# Hotel room delivery robot

**Who it is for**
- A rental firm that places robots in hotels. Units move between sites, get knocked by luggage trolleys and are handled by untrained staff.
- We need a self-driving base that lifts, carries and sets down a four-door cargo cabin. The cabin is loaded on its stand while the base does other work.

**Volume and cost**
- 2,000 a year, at a build cost of at most €3,500.

**What it carries**
- Two compartments, locked separately, each for 10 kg and at least 20 litres.
- Heavier carriers will follow, so the base must lift 80 kg on a level floor.

**Getting about**
- 1.4 m/s, and 12 hours on one charge at a mean of 50 W.
- Pass a 550 mm gap and turn on the spot within a 750 mm circle.
- At most 1,200 mm high; 36 kg empty.
- Ramps of 1 in 8 daily. Now and then a dry service ramp of 12 degrees, slowly. It must hold there without power.
- Cross sills of 10 mm, fully loaded.

**Safety**
- Stop within 0.6 m from full speed, loaded, on a level floor.
- Emergency stop to ISO 13850, within reach with or without the cabin.
- A moving door pushes with no more than 20 N at its free edge.
- A drink spilled in a compartment stays out of the electrics.

**What it must fit**
- Cabin stand: two rails running fore and aft, tops 282 mm above the floor, 20 mm deep, 336 mm between centres, nothing between them.
- Charging dock: two contacts, 60 mm apart, 122 mm above the floor.

**Service**
- A technician changes the drive battery on site in 10 minutes.
- A cabin without power can still be taken off by hand.

# The design

## What the corridor asks of the wheels

I expect about 41 kg empty, so 61 kg or 600 N loaded. A 1 in 8 ramp then takes 600 × sin 7.1° = 74 N and the 12 degree ramp 125 N. Braking at 2 m/s² stops the robot in 1.4² / (2 × 2) = 0.49 m and takes 61 × 2 = 122 N. Thus the steep ramp and the stop both need about 125 N of grip. For the lift, the 80 kg carrier governs with 785 N; the loaded cabin weighs only about 360 N.

## Turning inside a lift car

Two driven wheels stand at mid-length, with a swivel caster near each corner. The robot turns about its centre, and its farthest point, the stop button on the cap's rear corner, sweeps a circle of about 670 mm. Driven wheels at one end, 190 mm from the middle, would save two casters, but the far corners would sweep about 960 mm.

The compartments are stacked. Two of 310 mm side by side would not pass the 550 mm gap.

## Keeping both tyres down

With six wheels on a rigid frame, the driven pair would hang 19.5 mm in the air at the foot of the 12 degree ramp. Each wheel therefore sits on an aluminium cross arm that slides upright on two 12 mm shafts, 15 mm up and 22 mm down. A trailing arm is simpler, but with 100 mm of length and its pivot at axle height, a drive force of 62 N would change the tyre's load by 62 × 82.5 / 100 = 51 N. The slide leaves it alone.

A coil spring gives 61 N, a rubber spring squeezed by 1 mm adds 23 N, and wheel, arm and brake weigh about 34 N: 118 N on each tyre. At a friction of 0.6 the pair grips with 142 N. I can't add much, because the bare base weighs only about 245 N and 236 N of that already stands on the tyres. The payload rests on the casters. At a sill the rubber springs pass part of it to the tyres. A 6 mm anti-roll bar links the arms against heeling.

## A motor inside each wheel

The arms leave 259 mm between them. A 100 mm geared motor inboard on each side would leave 59 mm, and the battery's smallest side is 78 mm. So each 165 mm wheel holds a 150 W outer-rotor motor. Two of them at 6 N m rated push with 12 / 0.0825 = 145 N. At 1.4 m/s they turn at 162 rpm. The wheel runs on a 6003 and a 6002 bearing, 30 mm apart, on a fixed C45 axle clamped in the arm.

A spring-applied brake of 6 N m on each wheel also gives 145 N together, against the 125 N of the steep ramp. In an emergency stop the driver brakes first and the brakes close after about a second, so that they hold rather than skid.

## Raising the cabin through 40 mm

The cabin's feet ride 252 mm above the floor. They must rise 30 mm to the rails and 10 mm more to clear them. A scissor lift would need the middle of the base, where battery and boards stand, and would carry a tall cabin on a narrow top. Four Tr12x3 screws on 220 by 260 mm leave the middle free. One belt turns them all: four motors would cost more and could fall out of step.

The motor gives 1.3 N m at 200 rpm. At an assumed 40 percent efficiency the screws push 2π × 1.3 × 0.4 / 0.003 = 1,090 N, at 10 mm/s. Each screw stands in a 608 bearing, which takes about 196 N of the 785 when the load is centred. Screws and worm hold without a brake. A safety edge round the deck and a switching pad on the front lidar guard the closing gap.

Two steel pins of 16 and 18 mm centre the cabin, one way round only, from up to 7 mm aside. Sprung bolts lock into their grooves, and nine spring contacts join the circuits.

## Doors beside a guest

One full-width door would swing some 340 mm into the corridor; each of a pair swings 171 mm. Each leaf has a 1 N m worm gearmotor and an equal-crank linkage. On 12 degrees a leaf of about a quarter kilogram needs 0.25 × 9.81 × 0.21 × 0.086 = 0.04 N m; the rest is for seal and friction. The clutch slips at 1.5 N m, or 1.5 / 0.171 = 9 N at the free edge. One sprung bolt locks both leaves of a row, and a key draws it without power.

The lower compartment's floor steps down to a curbed threshold that ends 1 mm outside the cabin's rear face, so a spill is led past the lower door drives and drains outside.

## Sheet parts without dies, skins from moulds

At 2,000 a year the frames' sheet parts are laser cut and bent: no dies, and a hole can move between batches. The floor plate and the two caster bridges are 3 mm steel, low down, where their mass steadies the robot. The cabin's plates are 5052 aluminium, since steel there would weigh nearly three times as much, high up. Uprights and posts are cut from one 6063 profile.

The skins have bosses, ribs and sensor openings. Thermoforming would need those cut and glued on 2,000 times a year, so they are injection moulded: PC-ABS where knocks land, ABS for most of the cabin. The cost aim also decides how often a tool or program is reused. One leaf moulding serves four doors, one corner cover serves both sides, two diffusers serve four lamps, and one bridge and one frame plate serve twice. Wheel hubs and covers are die cast in A380 and turned only at their faces and seats.

## Power, eyes and moving leads

The pack holds 25.2 V × 24 Ah = 605 Wh. The cabin has its own battery, so its doors work on the stand. The front lidar looks out through the gap under the cabin, the rear one through a slot in the rear cover, and a depth camera through the nose. A camera under the cap looks down a recess in the cabin's front to see the floor ahead. Motor and brake leads have a loop at each sliding arm, and the contact lead has one for the lift's stroke. Casters, motors, brakes, screws, sensors and computers are bought.

## Building and servicing it

The floor plate comes first, then suspension, bridges with casters and screws, belt, boards, lift frame, upper plate and covers. The cabin grows from its floor through posts, liner and doors to the skins; the band goes on last and hides the skins' lower screws. The battery leaves through a floor hatch with five screws. Both latch knobs lie behind the cabin's rear hatch.

## Against the brief

The model that follows lacks the changes asked for below; those against tipping, stairs and sliding on ramps, and those to the stopping distance and the emergency stops, hold up its release.

**Size and load.** The 550 mm gap is met at 450 mm, the turning circle at about 670 mm and the height at 1,050 mm. Compartment volume is met at 23 litres, in the upper one with its sliding divider taken out. The 10 kg in each compartment is to be load tested. Separate locks are met. Mass is missed: about 41 kg against 36, and the ballast and larger battery asked for below add to it and to the pull on ramps. Less steel low down would make it tip sooner, so I ask the buyer: can the overweight stand?

**Driving.** Speed is met with the cabin on, by the motors' rating, and missed without it, when the base is held to 0.15 m/s. The 1 in 8 ramp has the grip, 142 N against 74, but its crest is to be tested, like the steep ramp's: there the tyres carry the whole robot and it rocks on them. Down it, braking at 2 m/s² would take 74 + 122 = 196 N at any speed, and down the 12 degree ramp 125 + 122 = 247 N. So each site's map marks its ramps, and before one the computer caps both speed and braking, emergency stops included: 0.6 m/s and 0.8 m/s² on 1 in 8, which takes 74 + 49 = 123 N, and 0.08 m/s and 0.15 m/s² on 12 degrees, which takes 125 + 9 = 134 N. Either stop ends within 0.75 s, before the brakes close; the 8 N left over on the steep ramp is to be tested. The 12 degree ramp is to be tested: 142 N against 125 is thin, and at its foot the dropped wheels grip with only about 74 N. Holding there is to be tested too, since the same grip limits it. Sills are missed from standstill: loaded front casters need a friction of about 0.85 by estimate, or a run-up. Steep ramp and sills need caster mounts that give, so that more payload reaches the tyres; how soft has to be worked out, or the robot rears. They don't help at the ramp's foot, where the rubber springs have let go: a test must show that 74 N is enough there for about half the ramp's pull, 125 / 2 = 63 N, and 9 N of braking. At the foot of the 1 in 8 ramp the wheels drop about 12 mm and grip with about 90 N, against 74 / 2 + 49 = 86 N; that is to be tested too. Twelve hours is to be tested with a new pack and missed with an aged one, since 605 Wh against 600 leaves nothing for ageing. With 80 percent left and a tenth in reserve it takes 660 / (25.2 × 0.8) = 33 Ah, about 1.1 kg more and a larger bay. Tray, wheel driver and rear bridge hem in the present one, so its place has to be worked out.

**Lift and safety.** Lifting 80 kg is to be tested, as it rests on the assumed efficiency. The 0.6 m stop is missed with 0.1 s for reaction, at 0.14 + 0.49 = 0.63 m. Sensors and driver may take at most 0.11 / 1.4 = 0.079 s; how has to be worked out, then tested. Emergency stops sit on cap and base; conformity is missed, since both buttons still need a yellow ground, and is to be tested once they have it. The cap's is within reach at 1,015 mm. The base's, at 164 mm, lies far below the 600 mm that ISO 13850 recommends, so reach is missed without the cabin: a further stop at standing height has to be worked out. Door force is met at 9 N. Spill drainage is to be tested. So are knocks from luggage trolleys, on shells and cabin corners.

**Fit and service.** Stand and dock are met: 10 mm over the rails, contacts at 60 and 122 mm. The 10 minute battery change is to be tested. Manual cabin removal is to be tested, since the front latch's knob lies almost 400 mm inside the hatch. Cost is not costed, and parts, tools and assembly have to be priced against the €3,500; shared tools, die-free sheet parts and the single lift motor serve it.

**Weak spots.** Empty, a side push of 41 × 9.81 × 154 / 1036 = 60 N at the cap tips it, and less with the casters swung inward. The base must be wider, with its casters further out, and ballasted low down; a push test has to show how much, within the gap. Ballast and larger battery together must stay well under 10 kg, since the brakes hold only 145 / (9.81 × sin 12°) = 71 kg on the steep ramp. Grip allows less: at the ramp's foot the present springs serve for 74 / (9.81 × sin 12° / 2 + 0.15) = 63 kg, just 2 kg more than now, so springs and ballast have to be worked out together. The bare base stands lightly on its casters, with 245 - 236 = 9 N, and can rock, so part of the ballast must rest on them. The drop sensors guard only creeping and reversing; at full speed the top camera must find a stair, and the bare base doesn't have it. Without that camera's picture, and in reverse, the control board holds the wheels to 0.15 m/s. With 0.1 s for reaction the base then stops in 15 + 6 = 21 mm on a level floor, in 15 + 14 = 29 mm down the 1 in 8 ramp and, from 0.08 m/s, in 8 + 21 = 29 mm down the steep one. The drop sensors look at least 246 - 210 = 36 mm ahead of the casters, but sit 154 - 103 = 51 mm further in. An edge met 20 degrees aslant thus leaves 36 - 51 × tan 20° = 17 mm, which is too little. The sensors must move outward, in line with the casters; the casters' openings in the floor plate are in the way, so their place has to be worked out, and edges met aslant are to be tested. The creep slows every trip without a cabin, so the base needs a stair-finding camera of its own, for which a place must be found.

design.py (build123d, millimetres) builds the pieces and their assembly, and ends with product, the parts list, where each made piece names the folder of its shop programs. Its other words: bodies: what moves as one, the first standing still; joins: how the copies of a body hold; joints: a tree, each at 0 in the pose drawn; stops: copies that meet at the end of a range; loops: pins that close a linkage; couples: gears, screws, belts and cables; rolls: how it runs on the floor; springs: their two ends; order: each copy with the way it comes from, and how far; show: about six seconds of the product at work; along: threaded on before the wire is fixed; carries: the load of its use; yearly: how many are made in a year; spec: the ratings, loads, sizes and flows of such a product; drives: what moves each axis; tools: tool points with their payload; harnesses: wires and cables with their ends, holds and runs, cut to length. Part 1 of 4:

FILE: design.py
"""Hotel room delivery robot: a self-driving base that lifts and carries a four-door cargo cabin. The front is -y."""
from functools import cache
from math import cos, pi, radians, sin, sqrt, tan

from build123d import *


# ---- Skin of the base
WIDTH, LENGTH, HEIGHT = 450, 535, 1050
BASE_R = 100
WALL, THIN, RIB, DRAFT, SEAM = 3, 2.5, 1.8, 1, 0.5
WALL_R, THIN_R = WALL / 2, THIN / 2  # inside corners of the mouldings
SHUT_DRAFT = 5  # of faces along which the halves of a mould shut on each other
EDGE_BREAK = 0.25  # of cut edges that a hand meets
SKIRT_Z, SHELL_Z, SHOULDER_Z, SLOT_Z, DECK_Z = 20, 38, 212, 222, 250
STEP_Y, STEP_LEAN, STEP_BEVEL, RIM_W, REAR_RIM_W = -12, 10, 5.5, 18, 10  # where the lidar slot ends; the shells' rims round the deck
EDGE_W, EDGE_H, EDGE_PLUG_AT = 10, 4, (70, -141)  # safety edge in the gap that the lift closes
CABIN_SENSOR_AT, CABIN_SENSOR, CABIN_SENSOR_D = (118, 10), (16, 16, 40), 12
SKIRT_W, SKIRT_LUG = 8, 36
LAMP_SHAPE, LAMP_R = [(86, 181), (206, 181), (213, 200), (95, 200)], 4
LAMP_TIP_X, LAMP_TIP = 200, [(-219.5, 181), (-205, 181), (-205, 200)]  # blunts the lens's inner edge where it runs round the corner
NOSE_SIDE, NOSE_BACK = [(22, 80), (40, 125), (82, 205), (82, SLOT_Z)], -240.5
NOSE_WINDOWS = [(149, 40, 16, 3), (120, 42, 16, 7.5)]  # height, length, width, corner radius
NOSE_BOSSES = [(-31, -252, 149), (31, -252, 149)]
SHELL_SCREW_Z, SHELL_SCREW_X, SIDE_SCREW_Y, NOTCH_DEPTH = 50, 48, (-125, 30), 1.7
EDGE_NOTCH, SIDE_NOTCH_Y = (9, 16, 2), -162
SIDE_VENT_Z, SIDE_RECESS, SIDE_VENT = 214, (37, 36, 10), (30, 12, 5)  # each: place along the side, length, height
FRONT_LUGS, REAR_LUGS = [(199, -60), (110, -241)], [(199, 40), (140, 239)]
REAR_SLOT = (250, 11, 234)  # length, height and level of the rear lidar's slot
SERVICE_W, SERVICE_H, SERVICE_Z, SERVICE_DEPTH = 144, 92, 146, 32.5
STOP_AT, SWITCH_AT, RELEASE_AT, FAN_AT, FAN_PITCH = (-44, 164), (-4, 164), (-56, 122), (42, 164), 32
CHARGE_AT, CHARGE_D, CHARGE_NECK, CHARGE_FLATS, CHARGE_L = [(-30, 122), (30, 122)], 16, 10, 8, 39

# ---- Skin of the cabin
CABIN_W, CABIN_L, FRONT_R, REAR_R = 446, 528, 100, 60
BAND_Z, BODY_Z, CAP_Z, RIM_Z, CROWN_Z = 255.5, 298, 996, 1036, 1040
SKIN_H, SKIN_Z = CAP_Z - BODY_Z - SEAM, (CAP_Z + BODY_Z) / 2
FRONT_SEAM_Y, REAR_SEAM_Y = -181, 214
SURROUND_W, RECESS_W, RECESS_R, RECESS_FOOT, RECESS_LEAN, PANEL_T = 246, 230, 18, 1.5, 2.2, 2
PANEL_SEAT = 0.6  # a land that lifts the front panel clear of the recess's round corners
SONAR_D, SONAR_PITCH, SONAR_Z, SONAR_TURN, SIDE_SONAR_Y = 16, 28, 276, 18, 12
BAND_WINDOWS, BAND_WINDOW, BAND_NOTCH = (-74, 69, 160), (38, 18), (8, 6)
EYES_X, EYE_Z, EYE = (-26, 4, 30), 1004, (13, 7)
EYE_TILT, CAP_STOP_Z, CAP_STOP_TURN, CAP_FLAT = 35, 1015, 135, 1.4  # the top camera's dip; the stop button's flat on the rear left corner
HATCH, HATCH_Z, SWITCH_HOLE, SWITCH_L = (240, 84), 346, 16.2, 28
SCREEN_W, SCREEN_L, SCREEN_Y, SCREEN_Z, SCREEN_TILT, GLASS_T = 242, 148, 98, 1044.4, 2, 2
PODIUM_R, PODIUM_Y = 85, -75  # the round rise ahead of the screen, from the screen's middle
SKIN_TAB_Y, SKIN_TAB_Z, SKIN_TAB_W, SKIN_TAB_INSET, SKIN_TONGUE = (-135, 122), 286, 22, 6, (-150, 190)

# ---- Chassis
PLATE, SHEET = 3, 2
FLOOR_Z, BRIDGE_Z, TRAY_Z, UPPER_Z = 40, 88, 122, 203  # top faces
BRIDGE_Y, BRIDGE_HALF, BRIDGE_FOOT = (104, 236), 85, 21
BRIDGE_LIP, BRIDGE_LIP_X = 20, 108  # both legs run on as lips that stiffen the casters' wings; the inner lip ends short of the anti-roll bar
BRIDGE_ARCH, BRIDGE_WINDOW, BRIDGE_WINDOW_AT = 124, (28, 52), (52, 178)
BRIDGE_FEET = [(x, y) for x in (-73, 73) for y in (90, 250)]
UPRIGHT_X, UPRIGHT_Y, UPRIGHT_HOLES_Z, PROFILE = 90, 218, (125, 165), 20
CASTER_X, CASTER_Y, CASTER_D, CASTER_TRAIL, CASTER_PITCH, CASTER_ROOM = 154, 190, 65, 20, 46, 110  # as far out as they can swivel inside the skirt
SKIRT_SCREWS = [(0, -245), (0, 245), *[(x, y) for x in (-202, 202) for y in (-102, 102)]]
BATTERY, BATTERY_FEET, BATTERY_Z, FOAM_T = (176, 128, 78), [(-60, 0), (60, 0)], FLOOR_Z - PLATE, 7
HATCH_SCREWS = [(0, 108), *[(x, y) for x in (-75, 75) for y in (-71, 71)]]
WIDE_M3, WIDE_M5 = (3.2, 9, 0.8), (5.3, 15, 1)  # ISO 7093 washers
SPRING_M5 = (5.3, 11, 1.2)  # DIN 6796 conical washer, pressed flat
TRAY_HALF, TRAY_Y = 93, (-162, 172)
TRAY_FEET = [(x, y) for x in (-104, 104) for y in (22, 52)]
DRIVER, DRIVER_Y = (100, 28, 66), -84
BOARD_T, BOARD_LIFT = 1.6, 8
POWER_BOARD, POWER_AT = (116, 136), (-31, 0)
CONTROL_BOARD, CONTROL_AT = (58, 136), (60, 0)
COMPUTER, COMPUTER_Y = (120, 80, 30), -65
LIDAR_Y, LIDAR_PITCH, LIDAR_D, LIDAR_H, CAMERA_Y = (-186, 225), 44, 42, 40, -230
DROP_AT = [(x, y) for y in (-246, 246) for x in (-103, 103)]
LAMP_MID, LAMP_SCREW_R, LAMP_SCREW_TURN, LIGHT_BOARD = 28, 74, 20, (60, 92, 28)  # inner and outer radius, half angle
GATE_RELIEF_D = 8

# ---- Drive wheels and suspension
TRACK, WHEEL_D, WHEEL_W = 385, 165, 45
AXLE_Z = WHEEL_D / 2
HUB_D, ROTOR_D, COVER_D, HUB_SCREW_R, HUB_FACE, COVER_FACE = 130, 122, 140, 65.5, 5.5, 1.5
KEY_W, KEY_Z, KEY_FLOOR = 4, (23, 31), 7.6  # DIN 6885 B key under the stator
AXLE_FLATS, AXLE_BORE, STATOR_SEAT, LEAD_Z = 14, 9, 20, 17
INNER_SEAT, OUTER_SEAT, ROTOR_SEAT = 11.5, 32, 35  # shoulders along the axle
SEAT_GRIP, BORE_GRIP, CAST_STOCK = 0.01, 0.02, 0.5  # k6 on the axle; N7 in the hub; left on the die castings for turning
SEAT_PLAY, WAVE_GAP = 0.02, 0.7  # the outboard bearing floats on an f6 seat, behind a wave washer
B6003, B6002, B608 = (17, 22.8, 35, 10), (15, 20.4, 32, 9), (8, 12.5, 22, 7)  # bore, inner ring, outside, width
ARM_X, ARM_L, ARM_BAR, ARM_Z, ARM_POCKET, CLAMP_Y, CLAMP_T = 142, 172, 25, 76, (22.6, 2), 17, 6
ARM_RISE, ARM_DROP = 15, 22  # the foot of a 12 degree ramp takes 19.5 of drop
AXLE_END = ARM_X - ARM_BAR / 2 - (TRACK - WHEEL_W) / 2
GUIDE_Y, GUIDE_L, LM12L = 72, 100, (12, 21, 57)  # the arm slides upright, so driving and braking don't change the tyre's load
SPRING_Y, SPRING_D, SPRING_WIRE, SPRING_COILS, SPRING_FITTED, SPRING_FREE = -45, 22, 2, 12, 52, 88  # 61 N each, and 24 at full drop: more would rear the laden robot on a slope
ROD_D, STOP_D, STOP_BORE, STOP_L = 8, 15, 7.7, ARM_Z - FLOOR_Z - ARM_DROP
BUMP_SQUEEZE = 1  # a rubber spring of 23 N/mm on the same seats puts the payload on the tyres at a step, and lets go as the front casters lift
CUP_D, CUP_BORE, CUP_T = 25, 22.6, 4  # the spring cap
BAR_D, BAR_R, BAR_X, BAR_Y, BAR_Z, BAR_END, BAR_BEARING_X = 6, 12, 116, 120, 74, (140, 48, 82), 100  # anti-roll bar, 7 N a mm between the two arms
BAR_BEARING_GAP = 1  # under the caster bridge
BRAKE_D, BRAKE_L, BRAKE_Z, BRAKE_SCREW_R = 90, 16, AXLE_END + ARM_BAR, 29
DISC_D, DISC_Z, DISC_SQUARE, DISC_CORNER = 78, (-4.5, -1.5), 44, 10

# ---- Lift
PAD_X, PAD_Y, PAD_D, STROKE, SCREW_LEAD = 110, 130, 25, 40, 3
LIFT_Z, NUT_D, NUT_SEAT, NUT_SCREW_R, PAD_BORE = 145.5, 18, 18, 18, 16  # the sensors trip 0.5 before each end of the stroke
FLOAT = 1  # nuts and guide bushes can shift this far each way, and are tightened once they have found their screws' axes
NUT_FLANGE, NUT_H, COLLAR_H, OVERRUN, PAD_PLAY = 5, 19, 11, 1, 0.2  # the nuts meet their stops OVERRUN past each end of the stroke
PULLEY_D, PULLEY_Z, PULLEY_TEETH, BELT_PITCH, BELT_L, BELT_T, IDLER_D = 27.9, 99.5, 30, 3, 1170, 1.3, 24  # 3GT
IDLER_X = (PULLEY_D + IDLER_D) / 2 + BELT_T  # the belt wraps each screw's pulley by a quarter, and the motor's by half
IDLER_Y = PAD_Y + IDLER_X
LIFT_MOTOR_Y = IDLER_Y + (BELT_L - PULLEY_TEETH * BELT_PITCH - 4 * (PAD_X + PAD_Y) - (pi - 2) * IDLER_X) / 2
LIFT_MOTOR_HOLES = [(x, LIFT_MOTOR_Y + y) for x in (-24, 14) for y in (-14, 14)]
HOUSING_D, HOUSING_H, HOUSING_LIP, HOUSING_SCREW_R = 40, 9, 18, 15.5
BUSH_D, BUSH_H, BUSH_FLANGE, BUSH_SCREW_R = 32, 41.5, 56, 22.5
PIN_D, KEYING_PIN_D, PIN_PLAY, FUNNEL_D = 16, 18, 0.5, 21  # unequal, so that the cabin seats one way round only
PIN_TIP, PIN_H, PIN_STEM, PIN_KEY, PIN_SOCKET = 5.6, 18, 14, 4, 5  # the socket takes an ISO 2936 key
CONTACT_X, CONTACT_POST_L, LIMIT_AT = 24, 100, [(0, -PAD_Y), (-PAD_X, 20)]

# ---- Inside the cabin
CABIN_FLOOR_Z, SILL_Z, LINTEL_Z = 261, 414, 966  # floor's top; the frame plates' inner faces
MID_Z = (SILL_Z + LINTEL_Z) / 2
# The cabin parks with its feet on the two rails of the hotel's stand, 282 above the floor: lifted it clears them by 10, parked it clears the pins by 9.5.
FOOT_AT, FOOT_D, FOOT_H = (168, 175), 20, 6
FRONT_POST, REAR_POST = (170, -222), (197, 218)
CORNER_BOSS_Z, LINER_BOSS_Z, LUG_SCREW_Z = (SKIN_Z - 205, SKIN_Z + 205), (490, 890), (704, 716)
WEB_X, WEB_L, WEB_FLANGE, WEB_SCREW, WEB_SCREW_Y = 151, 412, 23, 14, (-185, 0, 185)
BAND_SCREWS = [(x * s, y) for s in (-1, 1) for x, y in ((70, -232), (70, 232), (188, -150), (188, 170))]
BAND_HOLE = 4.5  # under wide washers: the moulding's length scatters by 1 between its far screws
CAP_POSTS, CAP_POST_L = [(x, y) for x in (-195, 195) for y in (-188, 192)], 50
ROOM_W, ROOM_D, ROOM_H, SHELF_H, GROOVE, LINER_DRAFT, MOUTH_Y = 310, 310, 240, 16, 6, 0.6, 240
GROOVE_R, GROOVE_RELIEF = 1.7, 1.2  # the grooves run deeper, so that their round corners clear the shelf's and the divider's edges
LINER_BACK = MOUTH_Y - ROOM_D - WALL
BRACKET_X, BRACKET_RISE, BRACKET_REACH, BOSS_L = 70, 44, 16, 9
CARGO_LAMPS, CARGO_CAMERAS = [(0, 655), (0, 865)], [(0, 625), (0, 895)]
SHELF_GROOVE, DETENT_Y, DETENT_H, DIVIDER_BAY = 3, 133, 1, (60, 80, 190)  # the bay: depth, height, level
THRESHOLD_Z, THRESHOLD_Y, CURB_H, BOLT_SEAL_D, BOLT_SEAL_L = 426, 265, 2, 13, 5
DOOR_BOARD, DOOR_BOARD_Y = (150, 96), -168
CABIN_BATTERY, CABIN_BATTERY_Y, SPEAKER_Y, TOP_CAMERA_Y = (130, 70, 40), -188, 226, -249
HINGE_X, HINGE_Y, DOOR_R, DOOR_H, DOOR_GAP, DOOR_SWING = 172, 250, 7, 256, 5.2, 100
LEAF_T, LINING_T, LINING_LIP, LEAF_RIBS = 2, 1.2, 1.1, (11, 90)  # the ribs' distances from the hinge line
JAMB_GAP, JAMB_Y = 2.3, 253  # the doorway's edge lies level with the hinge line, so its gap stays too narrow for a finger
HINGE_D, HINGE_FLAT, HINGE_BUSH_D, HINGE_PIN_L = 6, 2, 8, 50
BUSH_GRIP, SEAL_T, SEAL_Z = 0.04, 4.5, 130  # bushes are sold oversize; the shut doors squeeze the foam by a third
CRANK_L, CRANK_TURN, CRANK_Z, CRANK_H, LINK_L, LINK_TURN, LINK_BORE = 20, 330, 954.8, 10, 62, 196, 4.02
DOOR_MOTOR_X, DOOR_MOTOR_Y = HINGE_X + LINK_L * cos(radians(LINK_TURN)), HINGE_Y + LINK_L * sin(radians(LINK_TURN))
DOOR_MOTOR_HOLES = [(-9, 9), (9, 9), (0, -29)]
LOCK_CASE, BOLT_D, TONGUE_T, LOCK_BITE, LOCK_THROW = (26, 15, 40), 10, 4, 4, 6  # one bolt holds both leaves of a pair
BARREL_D, BARREL_Z = 12, 11  # the lock's key barrel

X, Y, Z = Vector(1, 0, 0), Vector(0, 1, 0), Vector(0, 0, 1)
SIDES = (-1, 1)
CUT, KEEP = Mode.SUBTRACT, Mode.INTERSECT
STANDING = (Align.CENTER, Align.CENTER, Align.MIN)


# ---- Planes, patterns and sketches
def slope(angle):
    return tan(radians(angle))


def level(z):
    return Plane.XY.offset(z)


def hanging(z):
    """Looks down; its sketch's x is the product's -x."""
    return Plane((0, 0, z), -X, -Z)


def fore(y):
    """Looks forward; its sketch is (x, z)."""
    return Plane((0, y, 0), X, -Y)


def aft(y):
    """Looks back; its sketch is (-x, z)."""
    return Plane((0, y, 0), -X, Y)


def beside(x):
    """Looks right; its sketch is (y, z)."""
    return Plane.YZ.offset(x)


def facing(at, way, across=None):
    return Location(Plane(at, x_dir=across, z_dir=way))


def polar(r, angle, centre=(0, 0)):
    return (centre[0] + r * cos(radians(angle)), centre[1] + r * sin(radians(angle)))


def circle_of(r, count, start=90, centre=(0, 0)):
    return [polar(r, start + 360 * k / count, centre) for k in range(count)]


def corners(dx, dy, centre=(0, 0)):
    return [(centre[0] + i * dx, centre[1] + j * dy) for j in SIDES for i in SIDES]


def both(points):
    return [(s * x, *rest) for x, *rest in points for s in SIDES]


def at_z(points, z):
    return [(x, y, z) for x, y in points]


def at_y(points, y):
    return [(x, y, z) for x, z in points]


def symmetric(side):
    return [*side, *[(-x, y) for x, y in reversed(side)]]


def board_holes(size, centre=(0, 0)):
    return corners(size[0] / 2 - 9, size[1] / 2 - 5, centre)


def ears(length, centre=(0, 0)):
    """The two screw holes of a unit with a mounting ear at each end."""
    return [(centre[0] + s * (length / 2 + 4), centre[1]) for s in SIDES]


PADS = corners(PAD_X, PAD_Y)
PIN_PADS = [PADS[0], PADS[3]]
CASTERS = corners(CASTER_X, CASTER_Y)
FEET = corners(*FOOT_AT)
POSTS = both([FRONT_POST, REAR_POST])
HUB_SCREWS = circle_of(HUB_SCREW_R, 6)
BASE_CORNER = (WIDTH / 2 - BASE_R, BASE_R - LENGTH / 2)
LAMP_SCREWS = [polar(LAMP_SCREW_R, LAMP_MID - 90 + s * LAMP_SCREW_TURN, BASE_CORNER) for s in SIDES]
LAMP_GATE = polar(LAMP_SCREW_R, LAMP_MID - 90, BASE_CORNER)
SCREEN_PLANE = Plane((0, SCREEN_Y, SCREEN_Z), X, Z.rotate(Axis.X, -SCREEN_TILT))
PANEL_PLANE = Plane((0, RECESS_FOOT - CABIN_L / 2, BODY_Z), X, (-Y).rotate(Axis.X, -RECESS_LEAN))
EYE_PLANE = Plane((0, 1.4 - CABIN_L / 2, EYE_Z - 0.5), X, (-Y).rotate(Axis.X, EYE_TILT))
CAP_STOP_PLANE = Plane((*polar(REAR_R - CAP_FLAT - (CAP_STOP_Z - CAP_Z) * slope(DRAFT), CAP_STOP_TURN, (REAR_R - CABIN_W / 2, CABIN_L / 2 - REAR_R)), CAP_STOP_Z),
                       Y.rotate(Axis.Z, CAP_STOP_TURN), X.rotate(Axis.Y, -DRAFT).rotate(Axis.Z, CAP_STOP_TURN))


def shape(points, r=0):
    with BuildSketch() as s:
        Polygon(*points, align=None)
        if r:
            fillet(s.vertices(), r)
    return s.sketch


def oblong(w, h, r=0, *centres):
    with BuildSketch() as s:
        with Locations(*(centres or [(0, 0)])):
            RectangleRounded(w, h, r) if r else Rectangle(w, h)
    return s.sketch


def sector(r0, r1, middle, half, centre=(0, 0)):
    with BuildSketch() as s:
        with Locations(centre):
            Circle(r1)
            Circle(r0, mode=CUT)
        add(shape([centre, polar(2 * r1, middle - half, centre), polar(2 * r1, middle + half, centre)]), mode=KEEP)
    return s.sketch


def flatted(d, flat, turn=0):
    """A round with one flat, which looks away from the direction turn."""
    with BuildSketch() as s:
        Circle(d / 2)
        with Locations(polar(-flat - d / 2, turn)):
            Rectangle(d, 2 * d, rotation=turn, mode=CUT)
    return s.sketch


def folded(path, t):
    """The section of a sheet bent square along this middle line, with an inner radius of one thickness."""
    points = [Vector(p) for p in path]
    ways = [(b - a).normalized() for a, b in zip(points, points[1:])]
    lefts = [Z.cross(w) * (t / 2) for w in ways]
    offsets = [lefts[0], *[a + b for a, b in zip(lefts, lefts[1:])], lefts[-1]]
    with BuildSketch() as s:
        add(shape([p + o for p, o in zip(points, offsets)] + [p - o for p, o in zip(points, offsets)][::-1]))
        for p, a, b in zip(points[1:], ways, ways[1:]):
            for side, r in ((1, t), (-1, 2 * t)):
                fillet(s.vertices().sort_by_distance(p + (b - a) * (side * t / 2))[0], r)
    return s.sketch


# ---- Features, each added to the part being built
def pad(sketch, plane, depth, draft=0, mode=Mode.ADD):
    extrude(plane * sketch, amount=depth, taper=draft, mode=mode)


def pocket(sketch, plane, depth, draft=0):
    pad(sketch, plane, depth, draft, CUT)


def block(xs, ys, zs, mode=Mode.ADD):
    with Locations((min(xs), min(ys), min(zs))):
        Box(*[abs(b - a) for a, b in (xs, ys, zs)], align=Align.MIN, mode=mode)


def bosses(d, starts, way, length, draft=0, mode=Mode.ADD):
    with Locations(*[facing(p, way) for p in starts]):
        if draft:
            Cone(d / 2, d / 2 - length * slope(draft), length, align=STANDING, mode=mode)
        else:
            Cylinder(d / 2, length, align=STANDING, mode=mode)


def holes(d, starts, way, depth, draft=0):
    bosses(d, starts, way, depth, draft, CUT)


def pierce(d, points, top, t=PLATE):
    holes(d, at_z(points, top), -Z, t)


def turned(profile, mode=Mode.ADD):
    """A half section of (radius, z) points, revolved about z."""
    revolve(Plane.XZ * shape(profile), Axis.Z, mode=mode)


def ring(bore, d, z0, z1, mode=Mode.ADD):
    turned([(bore / 2, z0), (d / 2, z0), (d / 2, z1), (bore / 2, z1)], mode)


def edges_on(part, plane):
    return part.edges().filter_by(lambda e: all(abs(plane.to_local_coords(e @ k).Z) < 0.01 for k in (0, 0.3, 1)))


def inside_corners(part, edges):
    """Those of the edges at which two faces meet in a sharp hollow corner."""
    rims = [(face, set(face.edges())) for face in part.faces()]

    def hollow(edge):
        normals = [face.normal_at(edge @ 0.5) for face, rim in rims if edge in rim]
        return normals[0].get_angle(normals[-1]) > 30 and part.is_inside(edge @ 0.5 + (normals[0] - normals[-1]) * 0.05)
    return edges.filter_by(hollow)


def tab(at, out, width, height, t, reach=14):
    """A tab bent up at a plate's edge; at lies under its outer face, level with the plate's underside."""
    section = folded([(-reach, t / 2), (-t / 2, t / 2), (-t / 2, height)], t)
    pad(section, Plane(at, out, out.cross(Z)).offset(-width / 2), width)


def eared_case(size, r=2):
    """A bought unit's case, standing on z = 0, with an ear for an M3 screw at each end."""
    pad(oblong(size[0], size[1], r), level(0), size[2])
    pad(oblong(size[0] + 16, min(10, size[1] - 2), 2), level(0), PLATE)
    pierce(3.4, ears(size[0]), PLATE)


def socket(at, out, row, w, h, depth=6):
    pocket(oblong(w, h), Plane(at, row, -out), depth)


def xt60_socket(at, out, row):
    pad(oblong(18, 11, 2), Plane(at, row, -out), 1)
    holes(4.4, [Vector(at) + row * (s * 3.6) for s in SIDES], -out, 8)


# ---- Skin of the base
def base_outline(inset=0):
    return oblong(WIDTH - 2 * inset, LENGTH - 2 * inset, BASE_R - inset)


@cache
def front_body(w=0):
    """The base below the lidar slot, w inside its outer face."""
    with BuildPart() as p:
        pad(base_outline(w), level(SHELL_Z), SLOT_Z - w - SHELL_Z, DRAFT)
        chamfer(p.edges().group_by(Axis.Z)[-1], SLOT_Z - SHOULDER_Z - 0.6 * w)
        if w:
            fillet(p.edges().filter_by(Plane.XY).filter_by_position(Axis.Z, SHOULDER_Z - w, SLOT_Z), w)
    return p.part


def step_bevel(w):
    """What the shoulder's chamfer takes away where it runs on up the end of the lidar slot."""
    x = WIDTH / 2 - (SHOULDER_Z - SHELL_Z) * slope(DRAFT) - 1.4 * w
    leaning = Plane((0, STEP_Y, SHOULDER_Z), X, Z.rotate(Axis.X, -STEP_LEAN))
    with BuildPart() as p:
        pad(shape([(x - STEP_BEVEL - 10, -10), (x + 10, -10), (x + 10, STEP_BEVEL + 10)]), leaning, 60)
        pad(shape([(x + 10, SHOULDER_Z - 9), (x + 10, SHOULDER_Z + 61), (x - 60, SHOULDER_Z + 61)]), fore(40), 80, mode=KEEP)
        mirror(about=Plane.YZ)
    return p.part


@cache
def rear_body(w=0):
    """The rear half, which rises to the cabin."""
    rise, y = DECK_Z - SHOULDER_Z + 5, STEP_Y + w
    foot = [(y - 3 * w, 0), (y - 3 * w, SHOULDER_Z)] if w else [(y, 0)]
    with BuildPart() as p:
        pad(base_outline(w), level(SHELL_Z), DECK_Z - w - SHELL_Z, DRAFT)
        chamfer(p.edges().group_by(Axis.Z)[-1], 4 - 0.6 * w)
        pad(shape([*foot, (y, SHOULDER_Z), (y + rise * slope(STEP_LEAN), SHOULDER_Z + rise), (LENGTH, SHOULDER_Z + rise), (LENGTH, 0)]), beside(-WIDTH), 2 * WIDTH, mode=KEEP)
        add(step_bevel(w), mode=CUT)
    return p.part


def grown(sketch, by):
    with BuildSketch() as s:
        add(sketch)
        offset(amount=by, kind=Kind.INTERSECTION)
    return s.sketch


def lamp_shape(side=1):
    return shape([(side * x, z) for x, z in LAMP_SHAPE], LAMP_R)


def deck_lugs(body, lugs, top):
    """Bosses under the deck's edge, each on a rib from the shell's wall."""
    (side_x, side_y), (end_x, end_y) = lugs
    with BuildPart() as p:
        bosses(7, at_z(both(lugs), top - WALL), -Z, 10, DRAFT)
        pad(oblong(30, 2.2, 0, *both([(side_x + 15, side_y)])), hanging(top - WALL), 9, DRAFT)
        pad(oblong(2.2, 30, 0, *both([(end_x, end_y + 15 * end_y / abs(end_y))])), hanging(top - WALL), 9, DRAFT)
        add(body(WALL / 2), mode=KEEP)
        pierce(2.3, both(lugs), top - WALL, 10)
    return p.part


def shell_features(body, end, lugs, top, side_y, rim):
    """What both shells share: wall, deck opening, lamp windows, and the screw notches of the lower edge."""
    face = (fore if end < 0 else aft)(end * LENGTH / 2)
    add(body())
    add(body(WALL), mode=CUT)
    pocket(base_outline(rim), level(SHOULDER_Z - 5), 60)
    add(deck_lugs(body, lugs, top))
    for s in SIDES:
        pocket(grown(lamp_shape(s), 0.3), face, -80)
        pocket(oblong(12, 38, 3, (side_y, SHELL_Z)), beside(s * (WIDTH / 2 - NOTCH_DEPTH)), s * 3)
        holes(3.4, [(s * WIDTH / 2, side_y, SHELL_SCREW_Z)], X * -s, 6)
    pocket(oblong(12, 38, 3, *both([(SHELL_SCREW_X, SHELL_Z)])), face, -NOTCH_DEPTH)
    pocket(oblong(*EDGE_NOTCH, *both([(142, SHELL_Z), (192, SHELL_Z)])), face, -45)
    holes(3.4, both([(SHELL_SCREW_X, end * LENGTH / 2, SHELL_SCREW_Z)]), Y * -end, 6)


def nose_opening():
    return grown(shape(symmetric(NOSE_SIDE)), 0.2)


def make_front_shell():
    with BuildPart() as p:
        shell_features(front_body, -1, FRONT_LUGS, SLOT_Z, SIDE_SCREW_Y[0], RIM_W)
        block((-WIDTH, WIDTH), (STEP_Y - SEAM, LENGTH), (0, DECK_Z), CUT)
        pocket(nose_opening(), fore(NOSE_BACK), 40)
        pocket(oblong(*EDGE_NOTCH, (SIDE_NOTCH_Y, SHELL_Z)), beside(-WIDTH), 2 * WIDTH)
    return p.part


def make_rear_shell():
    with BuildPart() as p:
        shell_features(rear_body, 1, REAR_LUGS, DECK_Z, SIDE_SCREW_Y[1], REAR_RIM_W)
        face = WIDTH / 2 - (SIDE_VENT_Z - SHELL_Z) * slope(DRAFT)
        for s in SIDES:
            for (y, length, height), depth in ((SIDE_RECESS, 1), (SIDE_VENT, WALL + 1)):
                pocket(oblong(length, height, 0.4 * height, (y, SIDE_VENT_Z)), beside(s * (face - depth)), s * 2 * WALL)
        pocket(oblong(SERVICE_W - 4, SERVICE_H - 4, 8, (0, SERVICE_Z)), aft(LENGTH / 2), -10)
        pocket(oblong(*REAR_SLOT[:2], 5, (0, REAR_SLOT[2])), aft(LENGTH / 2), -10)
    return p.part


def island(inset=0):
    outline = shape(symmetric([(140, -163), (175, STEP_Y), (WIDTH, STEP_Y), (WIDTH, LENGTH)]), 20)
    return grown(outline, -inset) if inset else outline


@cache
def deck_body(w=0):
    """The floor of the lidar slot, and the island that hides the lift."""
    with BuildPart() as p:
        pad(island(w), level(SHOULDER_Z), DECK_Z - w - SHOULDER_Z, STEP_LEAN)
        block((-2 * WIDTH, 2 * WIDTH), (-2 * LENGTH, 2 * LENGTH), (0, SLOT_Z - w))
        fillet(inside_corners(p.part, edges_on(p, level(SLOT_Z - w))), WALL_R + w)
        if w:
            fillet(edges_on(p, level(DECK_Z - w)), WALL_R)
    return p.part


def make_deck_cover():
    nose = NOSE_SIDE[-1][0] + SEAM
    with BuildPart() as p:
        pad(base_outline(RIM_W + 0.3), level(SLOT_Z - WALL), 40, 0.6)
        pad(base_outline(REAR_RIM_W + 0.3) & oblong(WIDTH, LENGTH, 0, (0, STEP_Y + LENGTH / 2)), level(SLOT_Z - WALL), 40, 0.6)
        add(deck_body(), mode=KEEP)
        add(deck_body(WALL), mode=CUT)
        block((-nose, nose), (-LENGTH, NOSE_BACK + SEAM), (0, DECK_Z), CUT)
        pierce(LIDAR_D + 3, [(0, LIDAR_Y[0])], SLOT_Z)
        pierce(CABIN_SENSOR_D + 1, [CABIN_SENSOR_AT], DECK_Z)
        pierce(PAD_D + 3, PADS, DECK_Z)
        pierce(3.4, both(FRONT_LUGS), SLOT_Z)
        pierce(3.4, both(REAR_LUGS), DECK_Z)
        pocket(oblong(68, 26, 4, (0, PAD_Y)), level(DECK_Z), -WALL)
        pocket(oblong(11, 9, 1, EDGE_PLUG_AT), level(DECK_Z), -WALL)
    return p.part


EDGE_SOCKET = ((*EDGE_PLUG_AT, DECK_Z - 7), -Z, X, 6.2, 4.9)


def make_safety_edge():
    """Bought: a switching strip all round the deck's top. A finger under the sinking cabin presses it, which stops the lift."""
    lean, rim = (DECK_Z - SHOULDER_Z) * slope(STEP_LEAN) + SEAM, REAR_RIM_W + 1
    outer, inner = [island(lean + w) & base_outline(rim + w) for w in (0, EDGE_W)]
    with BuildPart() as p:
        pad(outer - inner, level(DECK_Z), EDGE_H)
        pad(oblong(14, 14, 2, EDGE_PLUG_AT), level(DECK_Z), EDGE_H)
        pad(oblong(10, 8, 1, EDGE_PLUG_AT), level(DECK_Z), EDGE_SOCKET[0][2] - DECK_Z)
        socket(*EDGE_SOCKET)
    return p.part


MAT_LEAD = (0, 37, 17.2)


def make_safety_mat():
    """Bought: a switching pad on the front lidar, which stops the lift as the edge does. Its flat tail runs down the lidar's blind side."""
    r, (_, end, z) = LIDAR_D / 2 + 0.4, MAT_LEAD
    with BuildPart() as p:
        bosses(LIDAR_D - 2, [(0, 0, LIDAR_H)], Z, EDGE_H)
        fillet(p.edges().sort_by(Axis.Z)[-1], 2)
        pad(folded([(r - 4, LIDAR_H + 1), (r, LIDAR_H + 1), (r, z - 1.7), (end - 1, z - 1.7)], 0.4), beside(-2.5), 5)
        pad(oblong(6, 4, 0, (0, z)), fore(end), 6)
    return p.part


def nose_recess(w=0):
    """The tapered notch through which the depth camera looks."""
    with BuildPart() as p:
        loft([(fore(y) * shape(symmetric([(foot + 0.6 * w, floor - 1.1 * w), (head + 1.2 * w, SLOT_Z + 4)]))).face()
              for y, floor, foot, head in ((-LENGTH / 2, 187, 43, 70), (NOSE_BACK - THIN + w, 198 + w / 2, 40, 56))], ruled=True)
        fillet(p.edges() - edges_on(p, fore(-LENGTH / 2)) - edges_on(p, level(SLOT_Z + 4)), THIN_R + w)
    return p.part


@cache
def nose_room():
    with BuildPart() as p:
        add(front_body(WALL))
        pad(oblong(WIDTH, 2 * (SLOT_Z - WALL)), fore(NOSE_BACK), 40, SHUT_DRAFT, KEEP)
        add(nose_recess(THIN), mode=CUT)
        fillet(p.edges(Select.NEW).filter_by_position(Axis.Y, -LENGTH, NOSE_BACK - 1), THIN_R)
    return p.part


NOSE_EAR_Y, NOSE_SEAT_Y = -261.5, -UPRIGHT_Y - PROFILE / 2


def make_nose_insert():
    wells, well_l = both([(UPRIGHT_X, NOSE_EAR_Y, UPRIGHT_HOLES_Z[1])]), NOSE_SEAT_Y - NOSE_EAR_Y
    shield = shape(symmetric(NOSE_SIDE))
    with BuildSketch() as ear:
        add(oblong(2 * UPRIGHT_X + 19, 18, 0, (0, UPRIGHT_HOLES_Z[1])))
        add(grown(shield, -WALL), mode=CUT)
    with BuildPart() as p:
        add(front_body())
        pad(shield, fore(NOSE_BACK), 40, DRAFT, KEEP)
        add(nose_recess(), mode=CUT)
        add(nose_room(), mode=CUT)
        pocket(oblong(68, 11, 4, (0, UPPER_Z + 8)), fore(NOSE_BACK), THIN)
        for z, length, width, r in NOSE_WINDOWS:
            pocket(oblong(length, width, r, (0, z)), fore(NOSE_BACK), 40)
        pocket(shape(symmetric([(14, 85), (19, 108)]), 3), fore(-LENGTH / 2), -2.1)  # scoop under the floor sensor
        pad(ear.sketch, aft(NOSE_EAR_Y), THIN)  # ears behind the shell
        pad(ear.sketch & grown(shield, -0.4), fore(NOSE_EAR_Y), 1.5)
        bosses(15, wells, Y, well_l, DRAFT)
        fillet(edges_on(p, aft(NOSE_EAR_Y + THIN)).filter_by(GeomType.CIRCLE), THIN_R)
        holes(10, wells, Y, well_l - THIN, DRAFT)
        holes(4, wells, Y, well_l)
        bosses(6, NOSE_BOSSES, -Y, 12, -DRAFT)
        holes(2.3, NOSE_BOSSES, -Y, 10)
    return p.part


def charge_neck(play=0):
    """Its two flats keep a charge contact from turning."""
    with BuildSketch() as s:
        Circle((CHARGE_NECK + play) / 2)
        Rectangle(CHARGE_D, CHARGE_FLATS + play, mode=KEEP)
    return s.sketch


def make_service_panel():
    y = UPRIGHT_Y + PROFILE / 2
    with BuildPart() as p:
        pad(oblong(SERVICE_W + 2 * THIN, SERVICE_H + 2 * THIN, 10 + THIN, (0, SERVICE_Z)), aft(y), SERVICE_DEPTH, 0.6)
        pad(oblong(2 * UPRIGHT_X + 18, 58, 5, (0, sum(UPRIGHT_HOLES_Z) / 2)), aft(y), THIN)
        pocket(oblong(SERVICE_W, SERVICE_H, 10, (0, SERVICE_Z)), fore(y + SERVICE_DEPTH), SERVICE_DEPTH - THIN, 0.6)
        fillet(inside_corners(p.part, edges_on(p, aft(y + THIN))), THIN_R)
        holes(4, both([(UPRIGHT_X, y, z) for z in UPRIGHT_HOLES_Z]), Y, THIN)
        holes(22.3, at_y([STOP_AT], y), Y, THIN)  # IEC 60947-5-1 panel hole
        holes(SWITCH_HOLE, at_y([SWITCH_AT, RELEASE_AT], y), Y, THIN)
        for at in CHARGE_AT:
            pocket(Pos(*at) * charge_neck(0.2), aft(y), THIN)
        holes(3.4, at_y(corners(FAN_PITCH / 2, FAN_PITCH / 2, FAN_AT)[::3], y), Y, THIN)  # 40 mm fan pattern
        for k in range(-2, 3):
            pocket(oblong(36 - 3.5 * k * k, 4, 1.9, (FAN_AT[0], FAN_AT[1] + 7 * k)), fore(y), -THIN)
    return p.part


def make_right_diffuser():
    top = UPPER_Z - PLATE
    with BuildPart() as p:
        add(front_body())
        add(front_body(WALL), mode=CUT)
        pad(lamp_shape(), fore(BASE_CORNER[1]), BASE_R + 5, mode=KEEP)
        pocket(shape(LAMP_TIP), beside(LAMP_TIP_X), 20)
        pad(sector(LIGHT_BOARD[0] + 4, BASE_R - 4.5, LAMP_MID - 90, LIGHT_BOARD[2] - 1, BASE_CORNER), level(top), -THIN)  # shelf
        fillet(inside_corners(p.part, edges_on(p, level(top - THIN))), THIN_R)
        pierce(3.4, LAMP_SCREWS, top)
    return p.part


def make_left_diffuser():
    with BuildPart() as p:
        mirror(make_right_diffuser(), Plane.YZ)
    return p.part


def make_skirt():
    top = FLOOR_Z - PLATE
    with BuildSketch() as opening:
        add(base_outline(SKIRT_W))
        add(oblong(SKIRT_LUG, SKIRT_LUG, 6, *SKIRT_SCREWS), mode=CUT)
    with BuildPart() as p:
        pad(base_outline(2), level(SKIRT_Z), top - SKIRT_Z, 2)
        pocket(base_outline(2 + WALL), level(SKIRT_Z), top - WALL - SKIRT_Z, 2)
        pocket(opening.sketch, level(top), -WALL)
        pierce(4, SKIRT_SCREWS, top)
    return p.part


# ---- Skin of the cabin
def cabin_outline(inset=0):
    with BuildSketch() as s:
        Rectangle(CABIN_W - 2 * inset, CABIN_L - 2 * inset)
        fillet(s.vertices().group_by(Axis.Y)[0], FRONT_R - inset)
        fillet(s.vertices().group_by(Axis.Y)[-1], REAR_R - inset)
    return s.sketch


@cache
def cabin_wall(inset=0, t=WALL):
    """The upright wall from which the skins are cut."""
    with BuildPart() as p:
        pad(cabin_outline(inset), level(BODY_Z), CAP_Z - BODY_Z)
        pocket(cabin_outline(inset + t), level(BODY_Z), CAP_Z - BODY_Z)
    return p.part


# Each sensor looks along its own -y, and its origin lies 18 behind the band's face, or 20.5 at the front corners.
SONARS = [Pos(s * (CABIN_W / 2 - FRONT_R), FRONT_R - CABIN_L / 2, CABIN_FLOOR_Z) * Rot(0, 0, s * SONAR_TURN) * Pos(0, 18 + 2.5 * abs(s) - FRONT_R) for s in (-1, 0, 1)]
SIDE_SONARS = [Pos(s * (CABIN_W / 2 - 18), SIDE_SONAR_Y, CABIN_FLOOR_Z) * Rot(0, 0, s * 90) for s in SIDES]
SONAR_CASE, SONAR_BACK = (48, 16, 25), 6
SONAR_SCREWS = [tuple((place * Pos(x, y)).position)[:2] for place in SONARS + SIDE_SONARS for x, y in ears(SONAR_CASE[0], (0, SONAR_BACK))]
WEB_FLOOR_SCREWS = both([(WEB_X - WEB_SCREW, y) for y in WEB_SCREW_Y])
WEB_SILL_SCREWS = both([(WEB_X + WEB_SCREW, y) for y in WEB_SCREW_Y])


def sonar_eyes(place):
    """Where the two transducers' axes start, and the way they look."""
    return [(place * Pos(s * SONAR_PITCH / 2, 0, SONAR_Z - CABIN_FLOOR_Z)).position for s in SIDES], -Plane(place).y_dir


@cache
def band_body(inner=False):
    with BuildPart() as p:
        pad(cabin_outline(WALL * inner), hanging(BODY_Z), BODY_Z - BAND_Z - THIN * inner, DRAFT)
        fillet(p.edges().group_by(Axis.Z)[0], 2 if inner else 5)
    return p.part


def band_moulding():
    with BuildPart() as p:
        add(band_body())
        add(band_body(True), mode=CUT)
        for place in [SONARS[1], *SIDE_SONARS]:
            holes(SONAR_D, *sonar_eyes(place), 25)
        pocket(oblong(*BAND_WINDOW, 3, *[(y, SONAR_Z) for y in BAND_WINDOWS]), beside(-CABIN_W), 2 * CABIN_W)
        for d, points in ((PAD_D + 18, PADS), (FOOT_D + 1, FEET), (9, WEB_FLOOR_SCREWS), (5, FLOOR_UNIT_SCREWS), (BAND_HOLE, BAND_SCREWS)):
            pierce(d, points, BAND_Z + THIN)
        pocket(oblong(80, 38, 6, (0, PAD_Y)), level(BAND_Z), THIN)
        pocket(oblong(BAND_NOTCH[0], 14, 0, (0, -CABIN_L / 2)), level(BAND_Z), BAND_NOTCH[1], 3)
    return p.part


def make_band():
    with BuildPart() as p:
        add(band_moulding())
        for place in SONARS[::2]:
            holes(SONAR_D, *sonar_eyes(place), 25)
    return p.part


def make_band_window():
    with BuildPart() as p:
        pad(oblong(BAND_WINDOW[0] + 6, BAND_WINDOW[1] + 6, 4), level(0), -1.2)
        pad(oblong(BAND_WINDOW[0] - 0.6, BAND_WINDOW[1] - 0.6, 3), level(0), 2.4, 3)
        pocket(oblong(BAND_WINDOW[0] - 4, BAND_WINDOW[1] - 4, 1.5), level(-1.2), 2, 3)
    return p.part


def post_bosses(post, levels, length, sides=SIDES):
    """Bosses that reach from a skin to the outer faces of two posts."""
    end = post[1] / abs(post[1])
    tips = [(s * post[0], post[1] + end * PROFILE / 2, z) for s in sides for z in levels]
    with BuildPart() as p:
        bosses(7, tips, Y * end, length + 6, -DRAFT)
        holes(2.8, tips, Y * end, length)
    return p.part


def within(part, inset):
    with BuildPart() as p:
        add(part)
        pad(cabin_outline(inset), level(BODY_Z), CAP_Z - BODY_Z, mode=KEEP)
    return p.part


def make_corner_cover():
    with BuildPart() as p:
        add(cabin_wall())
        pad(oblong(2 * FRONT_R, SKIN_H, 0, (SURROUND_W / 2 - SEAM + FRONT_R, SKIN_Z)), fore(FRONT_SEAM_Y - SEAM), FRONT_R, 0.55, KEEP)
        add(within(post_bosses(FRONT_POST, CORNER_BOSS_Z, 16, [1]), WALL / 2))
    return p.part


def make_right_skin():
    x, y, top, foot = CABIN_W / 2, (FRONT_SEAM_Y + REAR_SEAM_Y) / 2, CAP_Z - 0.4, BODY_Z + 0.4
    inside, rib = Plane((x - THIN + 0.5, 0, 0), -Y, -X), 0.6 * THIN
    with BuildPart() as p:
        add(cabin_wall(0, THIN))
        pad(oblong(REAR_SEAM_Y - FRONT_SEAM_Y - SEAM, SKIN_H, 0, (y, SKIN_Z)), beside(x - 8), 10, DRAFT, KEEP)
        pad(oblong(rib, SKIN_H - 20, 0, *[(-v, SKIN_Z) for v in (-158, -50, 60, 168)]), inside, 12, 0.6)  # ribs
        pad(oblong(360, rib, 0, *[(-20, z) for z in (SILL_Z - PLATE / 2, MID_Z, LINTEL_Z + PLATE / 2)]), inside, 13, 0.6)
        block((x - 2, x - 5.8), SKIN_TONGUE, (top - THIN, top))  # tongue inside the cap's rim
        block((x - 3.3, x - 5.8), SKIN_TONGUE, (top, top + 6))
        for v in SKIN_TAB_Y:  # tabs behind the band
            pad(oblong(24, WALL, 0, (-v, foot + WALL / 2)), inside, SKIN_TAB_INSET + 0.5, DRAFT)
            block((x - SKIN_TAB_INSET, x - SKIN_TAB_INSET - THIN), (v - SKIN_TAB_W / 2, v + SKIN_TAB_W / 2), (SKIN_TAB_Z - 7, foot + 1))
        holes(3.4, [(x, v, SKIN_TAB_Z) for v in SKIN_TAB_Y], -X, 12)
    return p.part


def make_left_skin():
    with BuildPart() as p:
        mirror(make_right_skin(), Plane.YZ)
    return p.part


def recess_outline(inset=0, z=SKIN_Z):
    with BuildSketch() as s:
        with Locations((0, z)):
            Rectangle(RECESS_W - 2 * inset, SKIN_H - 2 * WALL - 2 * inset)
        fillet(s.vertices().group_by(Axis.Y)[-1], RECESS_R - inset)
    return s.sketch


@cache
def recess_body(w=0):
    """The wedge-shaped recess under the top camera, grown by w."""
    floor = PANEL_PLANE.offset(-PANEL_T - PANEL_SEAT - w)
    with BuildPart() as p:
        pad(recess_outline(-w), aft(-CABIN_L / 2), 40, DRAFT)
        split(bisect_by=floor, keep=Keep.TOP)
        fillet(edges_on(p, floor), THIN_R + w / 2)
    return p.part


SURROUND_EAR = (60, 64)


def make_front_surround():
    y, ear_x = -CABIN_L / 2, SURROUND_W / 2 - 4 + SURROUND_EAR[0] / 2
    with BuildPart() as frame:
        pad(oblong(SURROUND_W, SKIN_H + 2 * WALL, 0, (0, SKIN_Z)), aft(y), THIN)
        add(recess_body(THIN))
        fillet(inside_corners(frame.part, edges_on(frame, aft(y + THIN))), THIN_R)
        pad(oblong(CABIN_W, SKIN_H, 0, (0, SKIN_Z)), aft(y), 40, mode=KEEP)
    with BuildPart() as p:
        add(cabin_wall(WALL + 0.2, THIN))  # ears behind the corner covers
        pad(oblong(*SURROUND_EAR, 0, *both([(ear_x, z) for z in LINER_BOSS_Z])), fore(y + 30), 30, DRAFT, KEEP)
        pad(oblong(3.5, SURROUND_EAR[1] - 0.9, 0, *both([(SURROUND_W / 2 - 1.75, z) for z in LINER_BOSS_Z])), aft(y + 2), 2)
        add(frame.part)
        add(recess_body(), mode=CUT)
        pad(recess_outline(2 * WALL, SKIN_Z - BODY_Z), PANEL_PLANE.offset(-PANEL_T - PANEL_SEAT), PANEL_SEAT, 45)
        pocket(oblong(RECESS_W - 40, 305, 10, (0, SKIN_Z - 172), (0, SKIN_Z + 172)), aft(y), 40)
        add(within(post_bosses(FRONT_POST, LINER_BOSS_Z, 13), WALL + 1.5))
    return p.part


def make_front_panel():
    with BuildPart() as p:
        pad(recess_outline(0.8, 0), level(0), PANEL_T)
    return p.part


JAMB_X, DOORWAY_Z = HINGE_X + DOOR_R + JAMB_GAP, (THRESHOLD_Z - SEAM, MID_Z + DOOR_GAP / 2 + DOOR_H + 2)
JAMB_HEEL = (JAMB_X + 0.4, JAMB_Y - THIN)  # the jamb's hidden inner edge
HATCH_HOLES = corners(HATCH[0] / 2 - 9, HATCH[1] / 2 - 12)

HATCH_AT = facing((0, CABIN_L / 2 - PANEL_T, HATCH_Z), Y, -X)


def doorway():
    low, high = DOORWAY_Z
    with BuildPart() as p:
        pad(oblong(CABIN_W, high - low, 0, (0, (low + high) / 2)), fore(CABIN_L / 2), CABIN_L / 2 - JAMB_Y, DRAFT)
    return p.part


def make_rear_surround():
    y, (low, high), seat = CABIN_L / 2, DOORWAY_Z, CABIN_L / 2 - PANEL_T
    screw_bosses = [(x, seat, HATCH_Z + z) for x, z in HATCH_HOLES]
    with BuildPart() as jambs:
        pad(oblong(30, high - low + 2 * THIN, 0, *both([(JAMB_HEEL[0] + 15, (low + high) / 2)])), aft(JAMB_HEEL[1]), y - JAMB_HEEL[1], -SHUT_DRAFT)
    with BuildPart() as p:
        add(cabin_wall())
        pad(oblong(2 * CABIN_W, SKIN_H, 0, (0, SKIN_Z)), aft(REAR_SEAM_Y + SEAM), REAR_R, 0.55, KEEP)
        pad(oblong(CABIN_W - 2 * REAR_R - 6, RIB, 0, (0, low - WALL), (0, high + WALL)), fore(y - 2), 6.5, DRAFT)
        add(within(jambs.part, 1))
        add(within(post_bosses(REAR_POST, CORNER_BOSS_Z, 20), WALL / 2))
        add(doorway(), mode=CUT)
        holes(BARREL_D + 1, [(0, y, MID_Z + s * (LINTEL_Z + PLATE + BARREL_Z - MID_Z)) for s in SIDES], -Y, WALL)
        pocket(oblong(3, 16, 1.4, *both([(7 * k, LINTEL_Z + 15) for k in range(2, 7)])), fore(y), WALL)  # speaker slots, each side of the lock
        pad(oblong(HATCH[0] + 6, HATCH[1] + 6, 9, (0, HATCH_Z)), fore(seat), THIN, DRAFT)  # ledge of the service hatch
        bosses(6, screw_bosses, -Y, 9, DRAFT)
        pocket(oblong(HATCH[0] + 1, HATCH[1] + 1, 6.5, (0, HATCH_Z)), fore(y), PANEL_T, DRAFT)
        pocket(oblong(HATCH[0] - 32, HATCH[1] - 8, 6, (0, HATCH_Z)), fore(seat), THIN)
        holes(2.3, screw_bosses, -Y, 9)
    return p.part


def make_service_hatch():
    """Behind it a hand reaches the knobs of both latches, so that a dead cabin can be lifted off."""
    with BuildPart() as p:
        pad(oblong(*HATCH, 6), level(0), PANEL_T)
        pierce(3.4, HATCH_HOLES, PANEL_T)
    return p.part


def plateau(w):
    """The arched rise along the cap's middle, which carries the screen."""
    crest, tail = [(SCREEN_Y + v, SCREEN_Z - v * slope(SCREEN_TILT) - w) for v in (-SCREEN_L / 2 - 6, SCREEN_L / 2 + 26)]
    low = RIM_Z - 2 - w
    with BuildSketch() as arch:
        with BuildLine():
            Polyline(crest, tail, (248, low), (-250, low))
            TangentArc(crest, (-250, low), tangent=(-1, 0))
        make_face()
    with BuildSketch() as across:
        with BuildLine():
            for s in SIDES:
                Spline((s * 178, low + 3), (s * 122, low + 15), tangents=[(-s, 0.08), (-s, 0.2)])
            Polyline((-178, low + 3), (-178, low - 2), (178, low - 2), (178, low + 3))
            Line((-122, low + 15), (122, low + 15))
        make_face()
    with BuildPart() as p:
        pad(arch.sketch, beside(-200), 400)
        pad(across.sketch, fore(300), 600, mode=KEEP)
        pad(cabin_outline(12), level(CAP_Z), 60, mode=KEEP)
    return p.part


@cache
def cap_body(w=0):
    with BuildPart() as p:
        pad(cabin_outline(w), level(CAP_Z), RIM_Z - w - CAP_Z, DRAFT)
        extrude(p.faces().sort_by(Axis.Z)[-1], amount=CROWN_Z - RIM_Z, taper=85)
        fillet(p.edges().filter_by_position(Axis.Z, RIM_Z - w - 0.1, RIM_Z - w + 0.1), 1 if w else 3)
        split(bisect_by=CAP_STOP_PLANE.offset(-w), keep=Keep.BOTTOM)
        add(plateau(w))
        with Locations(SCREEN_PLANE.location * Pos(0, PODIUM_Y, -w - 8)):
            Cone(PODIUM_R + 24, PODIUM_R, 8, align=STANDING)
    return p.part


TOP_CAMERA, LENS_L, TOP_CAMERA_Z = (84, 14, 16), 8, EYE_Z + 9
TOP_CAMERA_SCREWS = ears(TOP_CAMERA[0], (0, TOP_CAMERA_Y))


def cap_moulding():
    inserts = at_z(CAP_POSTS, LINTEL_Z + PLATE + CAP_POST_L)
    camera = at_z(TOP_CAMERA_SCREWS, TOP_CAMERA_Z)
    with BuildPart() as p:
        add(cap_body())
        add(cap_body(WALL), mode=CUT)
        pad(oblong(SCREEN_W + 6, SCREEN_L + 6, 6), SCREEN_PLANE.offset(-2), -2.4)
        pocket(oblong(SCREEN_W + 0.8, SCREEN_L + 0.8, 4), SCREEN_PLANE.offset(-GLASS_T), 3, -4)
        pocket(oblong(SCREEN_W - 10, SCREEN_L - 10, 2, (0, SCREEN_Y)), level(RIM_Z - 10), 30)
        pocket(oblong(*EYE, 2.5, *[(x, EYE_Z) for x in EYES_X]), fore(-CABIN_L / 2), -5)
        bosses(10, inserts, Z, 17, -DRAFT)
        holes(5, inserts, Z, 15)
        bosses(5.6, camera, Z, 22.5, -0.6)
        holes(2.3, camera, Z, 19)
    return p.part


def make_cap():
    with BuildPart() as p:
        add(cap_moulding())
        holes(SWITCH_HOLE, [CAP_STOP_PLANE.offset(1).origin], -CAP_STOP_PLANE.z_dir, WALL + 2)  # IEC 60947-5-1 panel hole
    return p.part


# ---- Chassis
def twice(points):
    """Points of the rear half, and their like in the front half."""
    return [(s * x, s * y) for s in SIDES for x, y in points]


DROP_CASE, LIMIT_CASE, CAMERA_CASE = (12, 11, 14), (18, 10, 10), (84, 20, 15)
DROP_SCREWS = [p for at in DROP_AT for p in ears(DROP_CASE[0], at)]
DRIVER_SCREWS = ears(DRIVER[0], (0, DRIVER_Y))
HOUSING_SCREWS = circle_of(HOUSING_SCREW_R, 3)
CASTER_SCREWS = corners(CASTER_PITCH / 2, CASTER_PITCH / 2)
BUSH_SCREWS = circle_of(BUSH_SCREW_R, 3)
NUT_SCREWS = circle_of(NUT_SCREW_R, 2)
CONTACT_POSTS = both([(CONTACT_X, PAD_Y)])
UPRIGHTS = corners(UPRIGHT_X, UPRIGHT_Y)
TRAY_POSTS = board_holes(POWER_BOARD, POWER_AT) + board_holes(CONTROL_BOARD, CONTROL_AT)
LIDAR_SCREWS = corners(LIDAR_PITCH / 2, LIDAR_PITCH / 2)
TAB_INSET, TAB_W, TAB_H, SIDE_FLANGE_Y = 3.35, 18, 21, (-134, 110)
END_TABS = [((x, s * (LENGTH / 2 - TAB_INSET)), Y * s) for s in SIDES for x in (-SHELL_SCREW_X, SHELL_SCREW_X)]
SHELL_TABS = [*END_TABS, *[((s * (WIDTH / 2 - TAB_INSET), y), X * s) for y in SIDE_SCREW_Y for s in SIDES]]
IDLERS = both([(IDLER_X, IDLER_Y)])
BAR_BEARINGS, BAR_BEARING_SCREWS = both([(BAR_BEARING_X, BAR_Y)]), both([(8, 2)])


def around(centres, pattern):
    return [(cx + x, cy + y) for cx, cy in centres for x, y in pattern]


def floor_sheet():
    """The floor plate as it comes from laser and press brake."""
    under = FLOOR_Z - PLATE
    with BuildPart() as p:
        pad(oblong(WIDTH - 23, LENGTH - 23, 72), level(under), PLATE)
        for at, out in END_TABS:
            tab((*at, under), out, TAB_W, TAB_H, PLATE)
        for s in SIDES:  # flanges that bridge the wheel openings
            tab((s * (WIDTH / 2 - TAB_INSET), sum(SIDE_FLANGE_Y) / 2, under), X * s, SIDE_FLANGE_Y[1] - SIDE_FLANGE_Y[0], TAB_H, PLATE)
        for at, out in SHELL_TABS:
            holes(3, [(*at, SHELL_SCREW_Z)], -out, PLATE)
        for inner, length in (((TRACK - WHEEL_W) / 2 - 3, WHEEL_D + 5), (ARM_X + ARM_BAR / 2 - 2, BRAKE_D + 10)):
            pocket(oblong(80, length, 5, *both([(inner + 40, 0)])), level(under), 2 * PLATE + 1)
        pierce(CASTER_ROOM, CASTERS, FLOOR_Z)
        pocket(oblong(8, 92, 3.9, *twice([(14 * k, 180) for k in range(-4, 5)])), level(under), PLATE)  # air inlet
        pierce(8, DROP_AT, FLOOR_Z)
        pocket(oblong(BATTERY[0] + 3, BATTERY[1] + 3, 6) + oblong(64, 44, 6, (0, 80)), level(under), PLATE)  # the battery and its plug come out here
        pierce(11, corners(ARM_X, CLAMP_Y), FLOOR_Z)  # the key's way to the axle clamps
        pierce(5.5, both([(ARM_X, SPRING_Y)]) + twice(BRIDGE_FEET), FLOOR_Z)
        pierce(6.6, corners(ARM_X, GUIDE_Y), FLOOR_Z)
        pierce(3, SKIRT_SCREWS + TRAY_FEET + HATCH_SCREWS + DROP_SCREWS + DRIVER_SCREWS + around(BAR_BEARINGS, BAR_BEARING_SCREWS), FLOOR_Z)
    return p.part


def make_floor_plate():
    """Hands reach under it to lift the base or change the battery, so the rim and the openings are broken there."""
    with BuildPart() as p:
        add(floor_sheet())
        underside = p.faces().sort_by(Axis.Z)[0]
        cut = [e for wire in underside.wires() if wire.length > 24 for e in wire.edges()]  # heads cover the smaller holes
        bend_lines = set(p.faces().filter_by(GeomType.CYLINDER).edges().filter_by(GeomType.LINE))
        chamfer([e for e in cut if e not in bend_lines], EDGE_BREAK)
    return p.part


def make_battery_hatch():
    with BuildPart() as p:
        pad(shape(symmetric([(96, -77), (96, 77), (40, 77), (40, 114)]), 5), level(BATTERY_Z), -SHEET)
        pierce(12.4, BATTERY_FEET, BATTERY_Z)
        pierce(3.4, HATCH_SCREWS, BATTERY_Z)
    return p.part
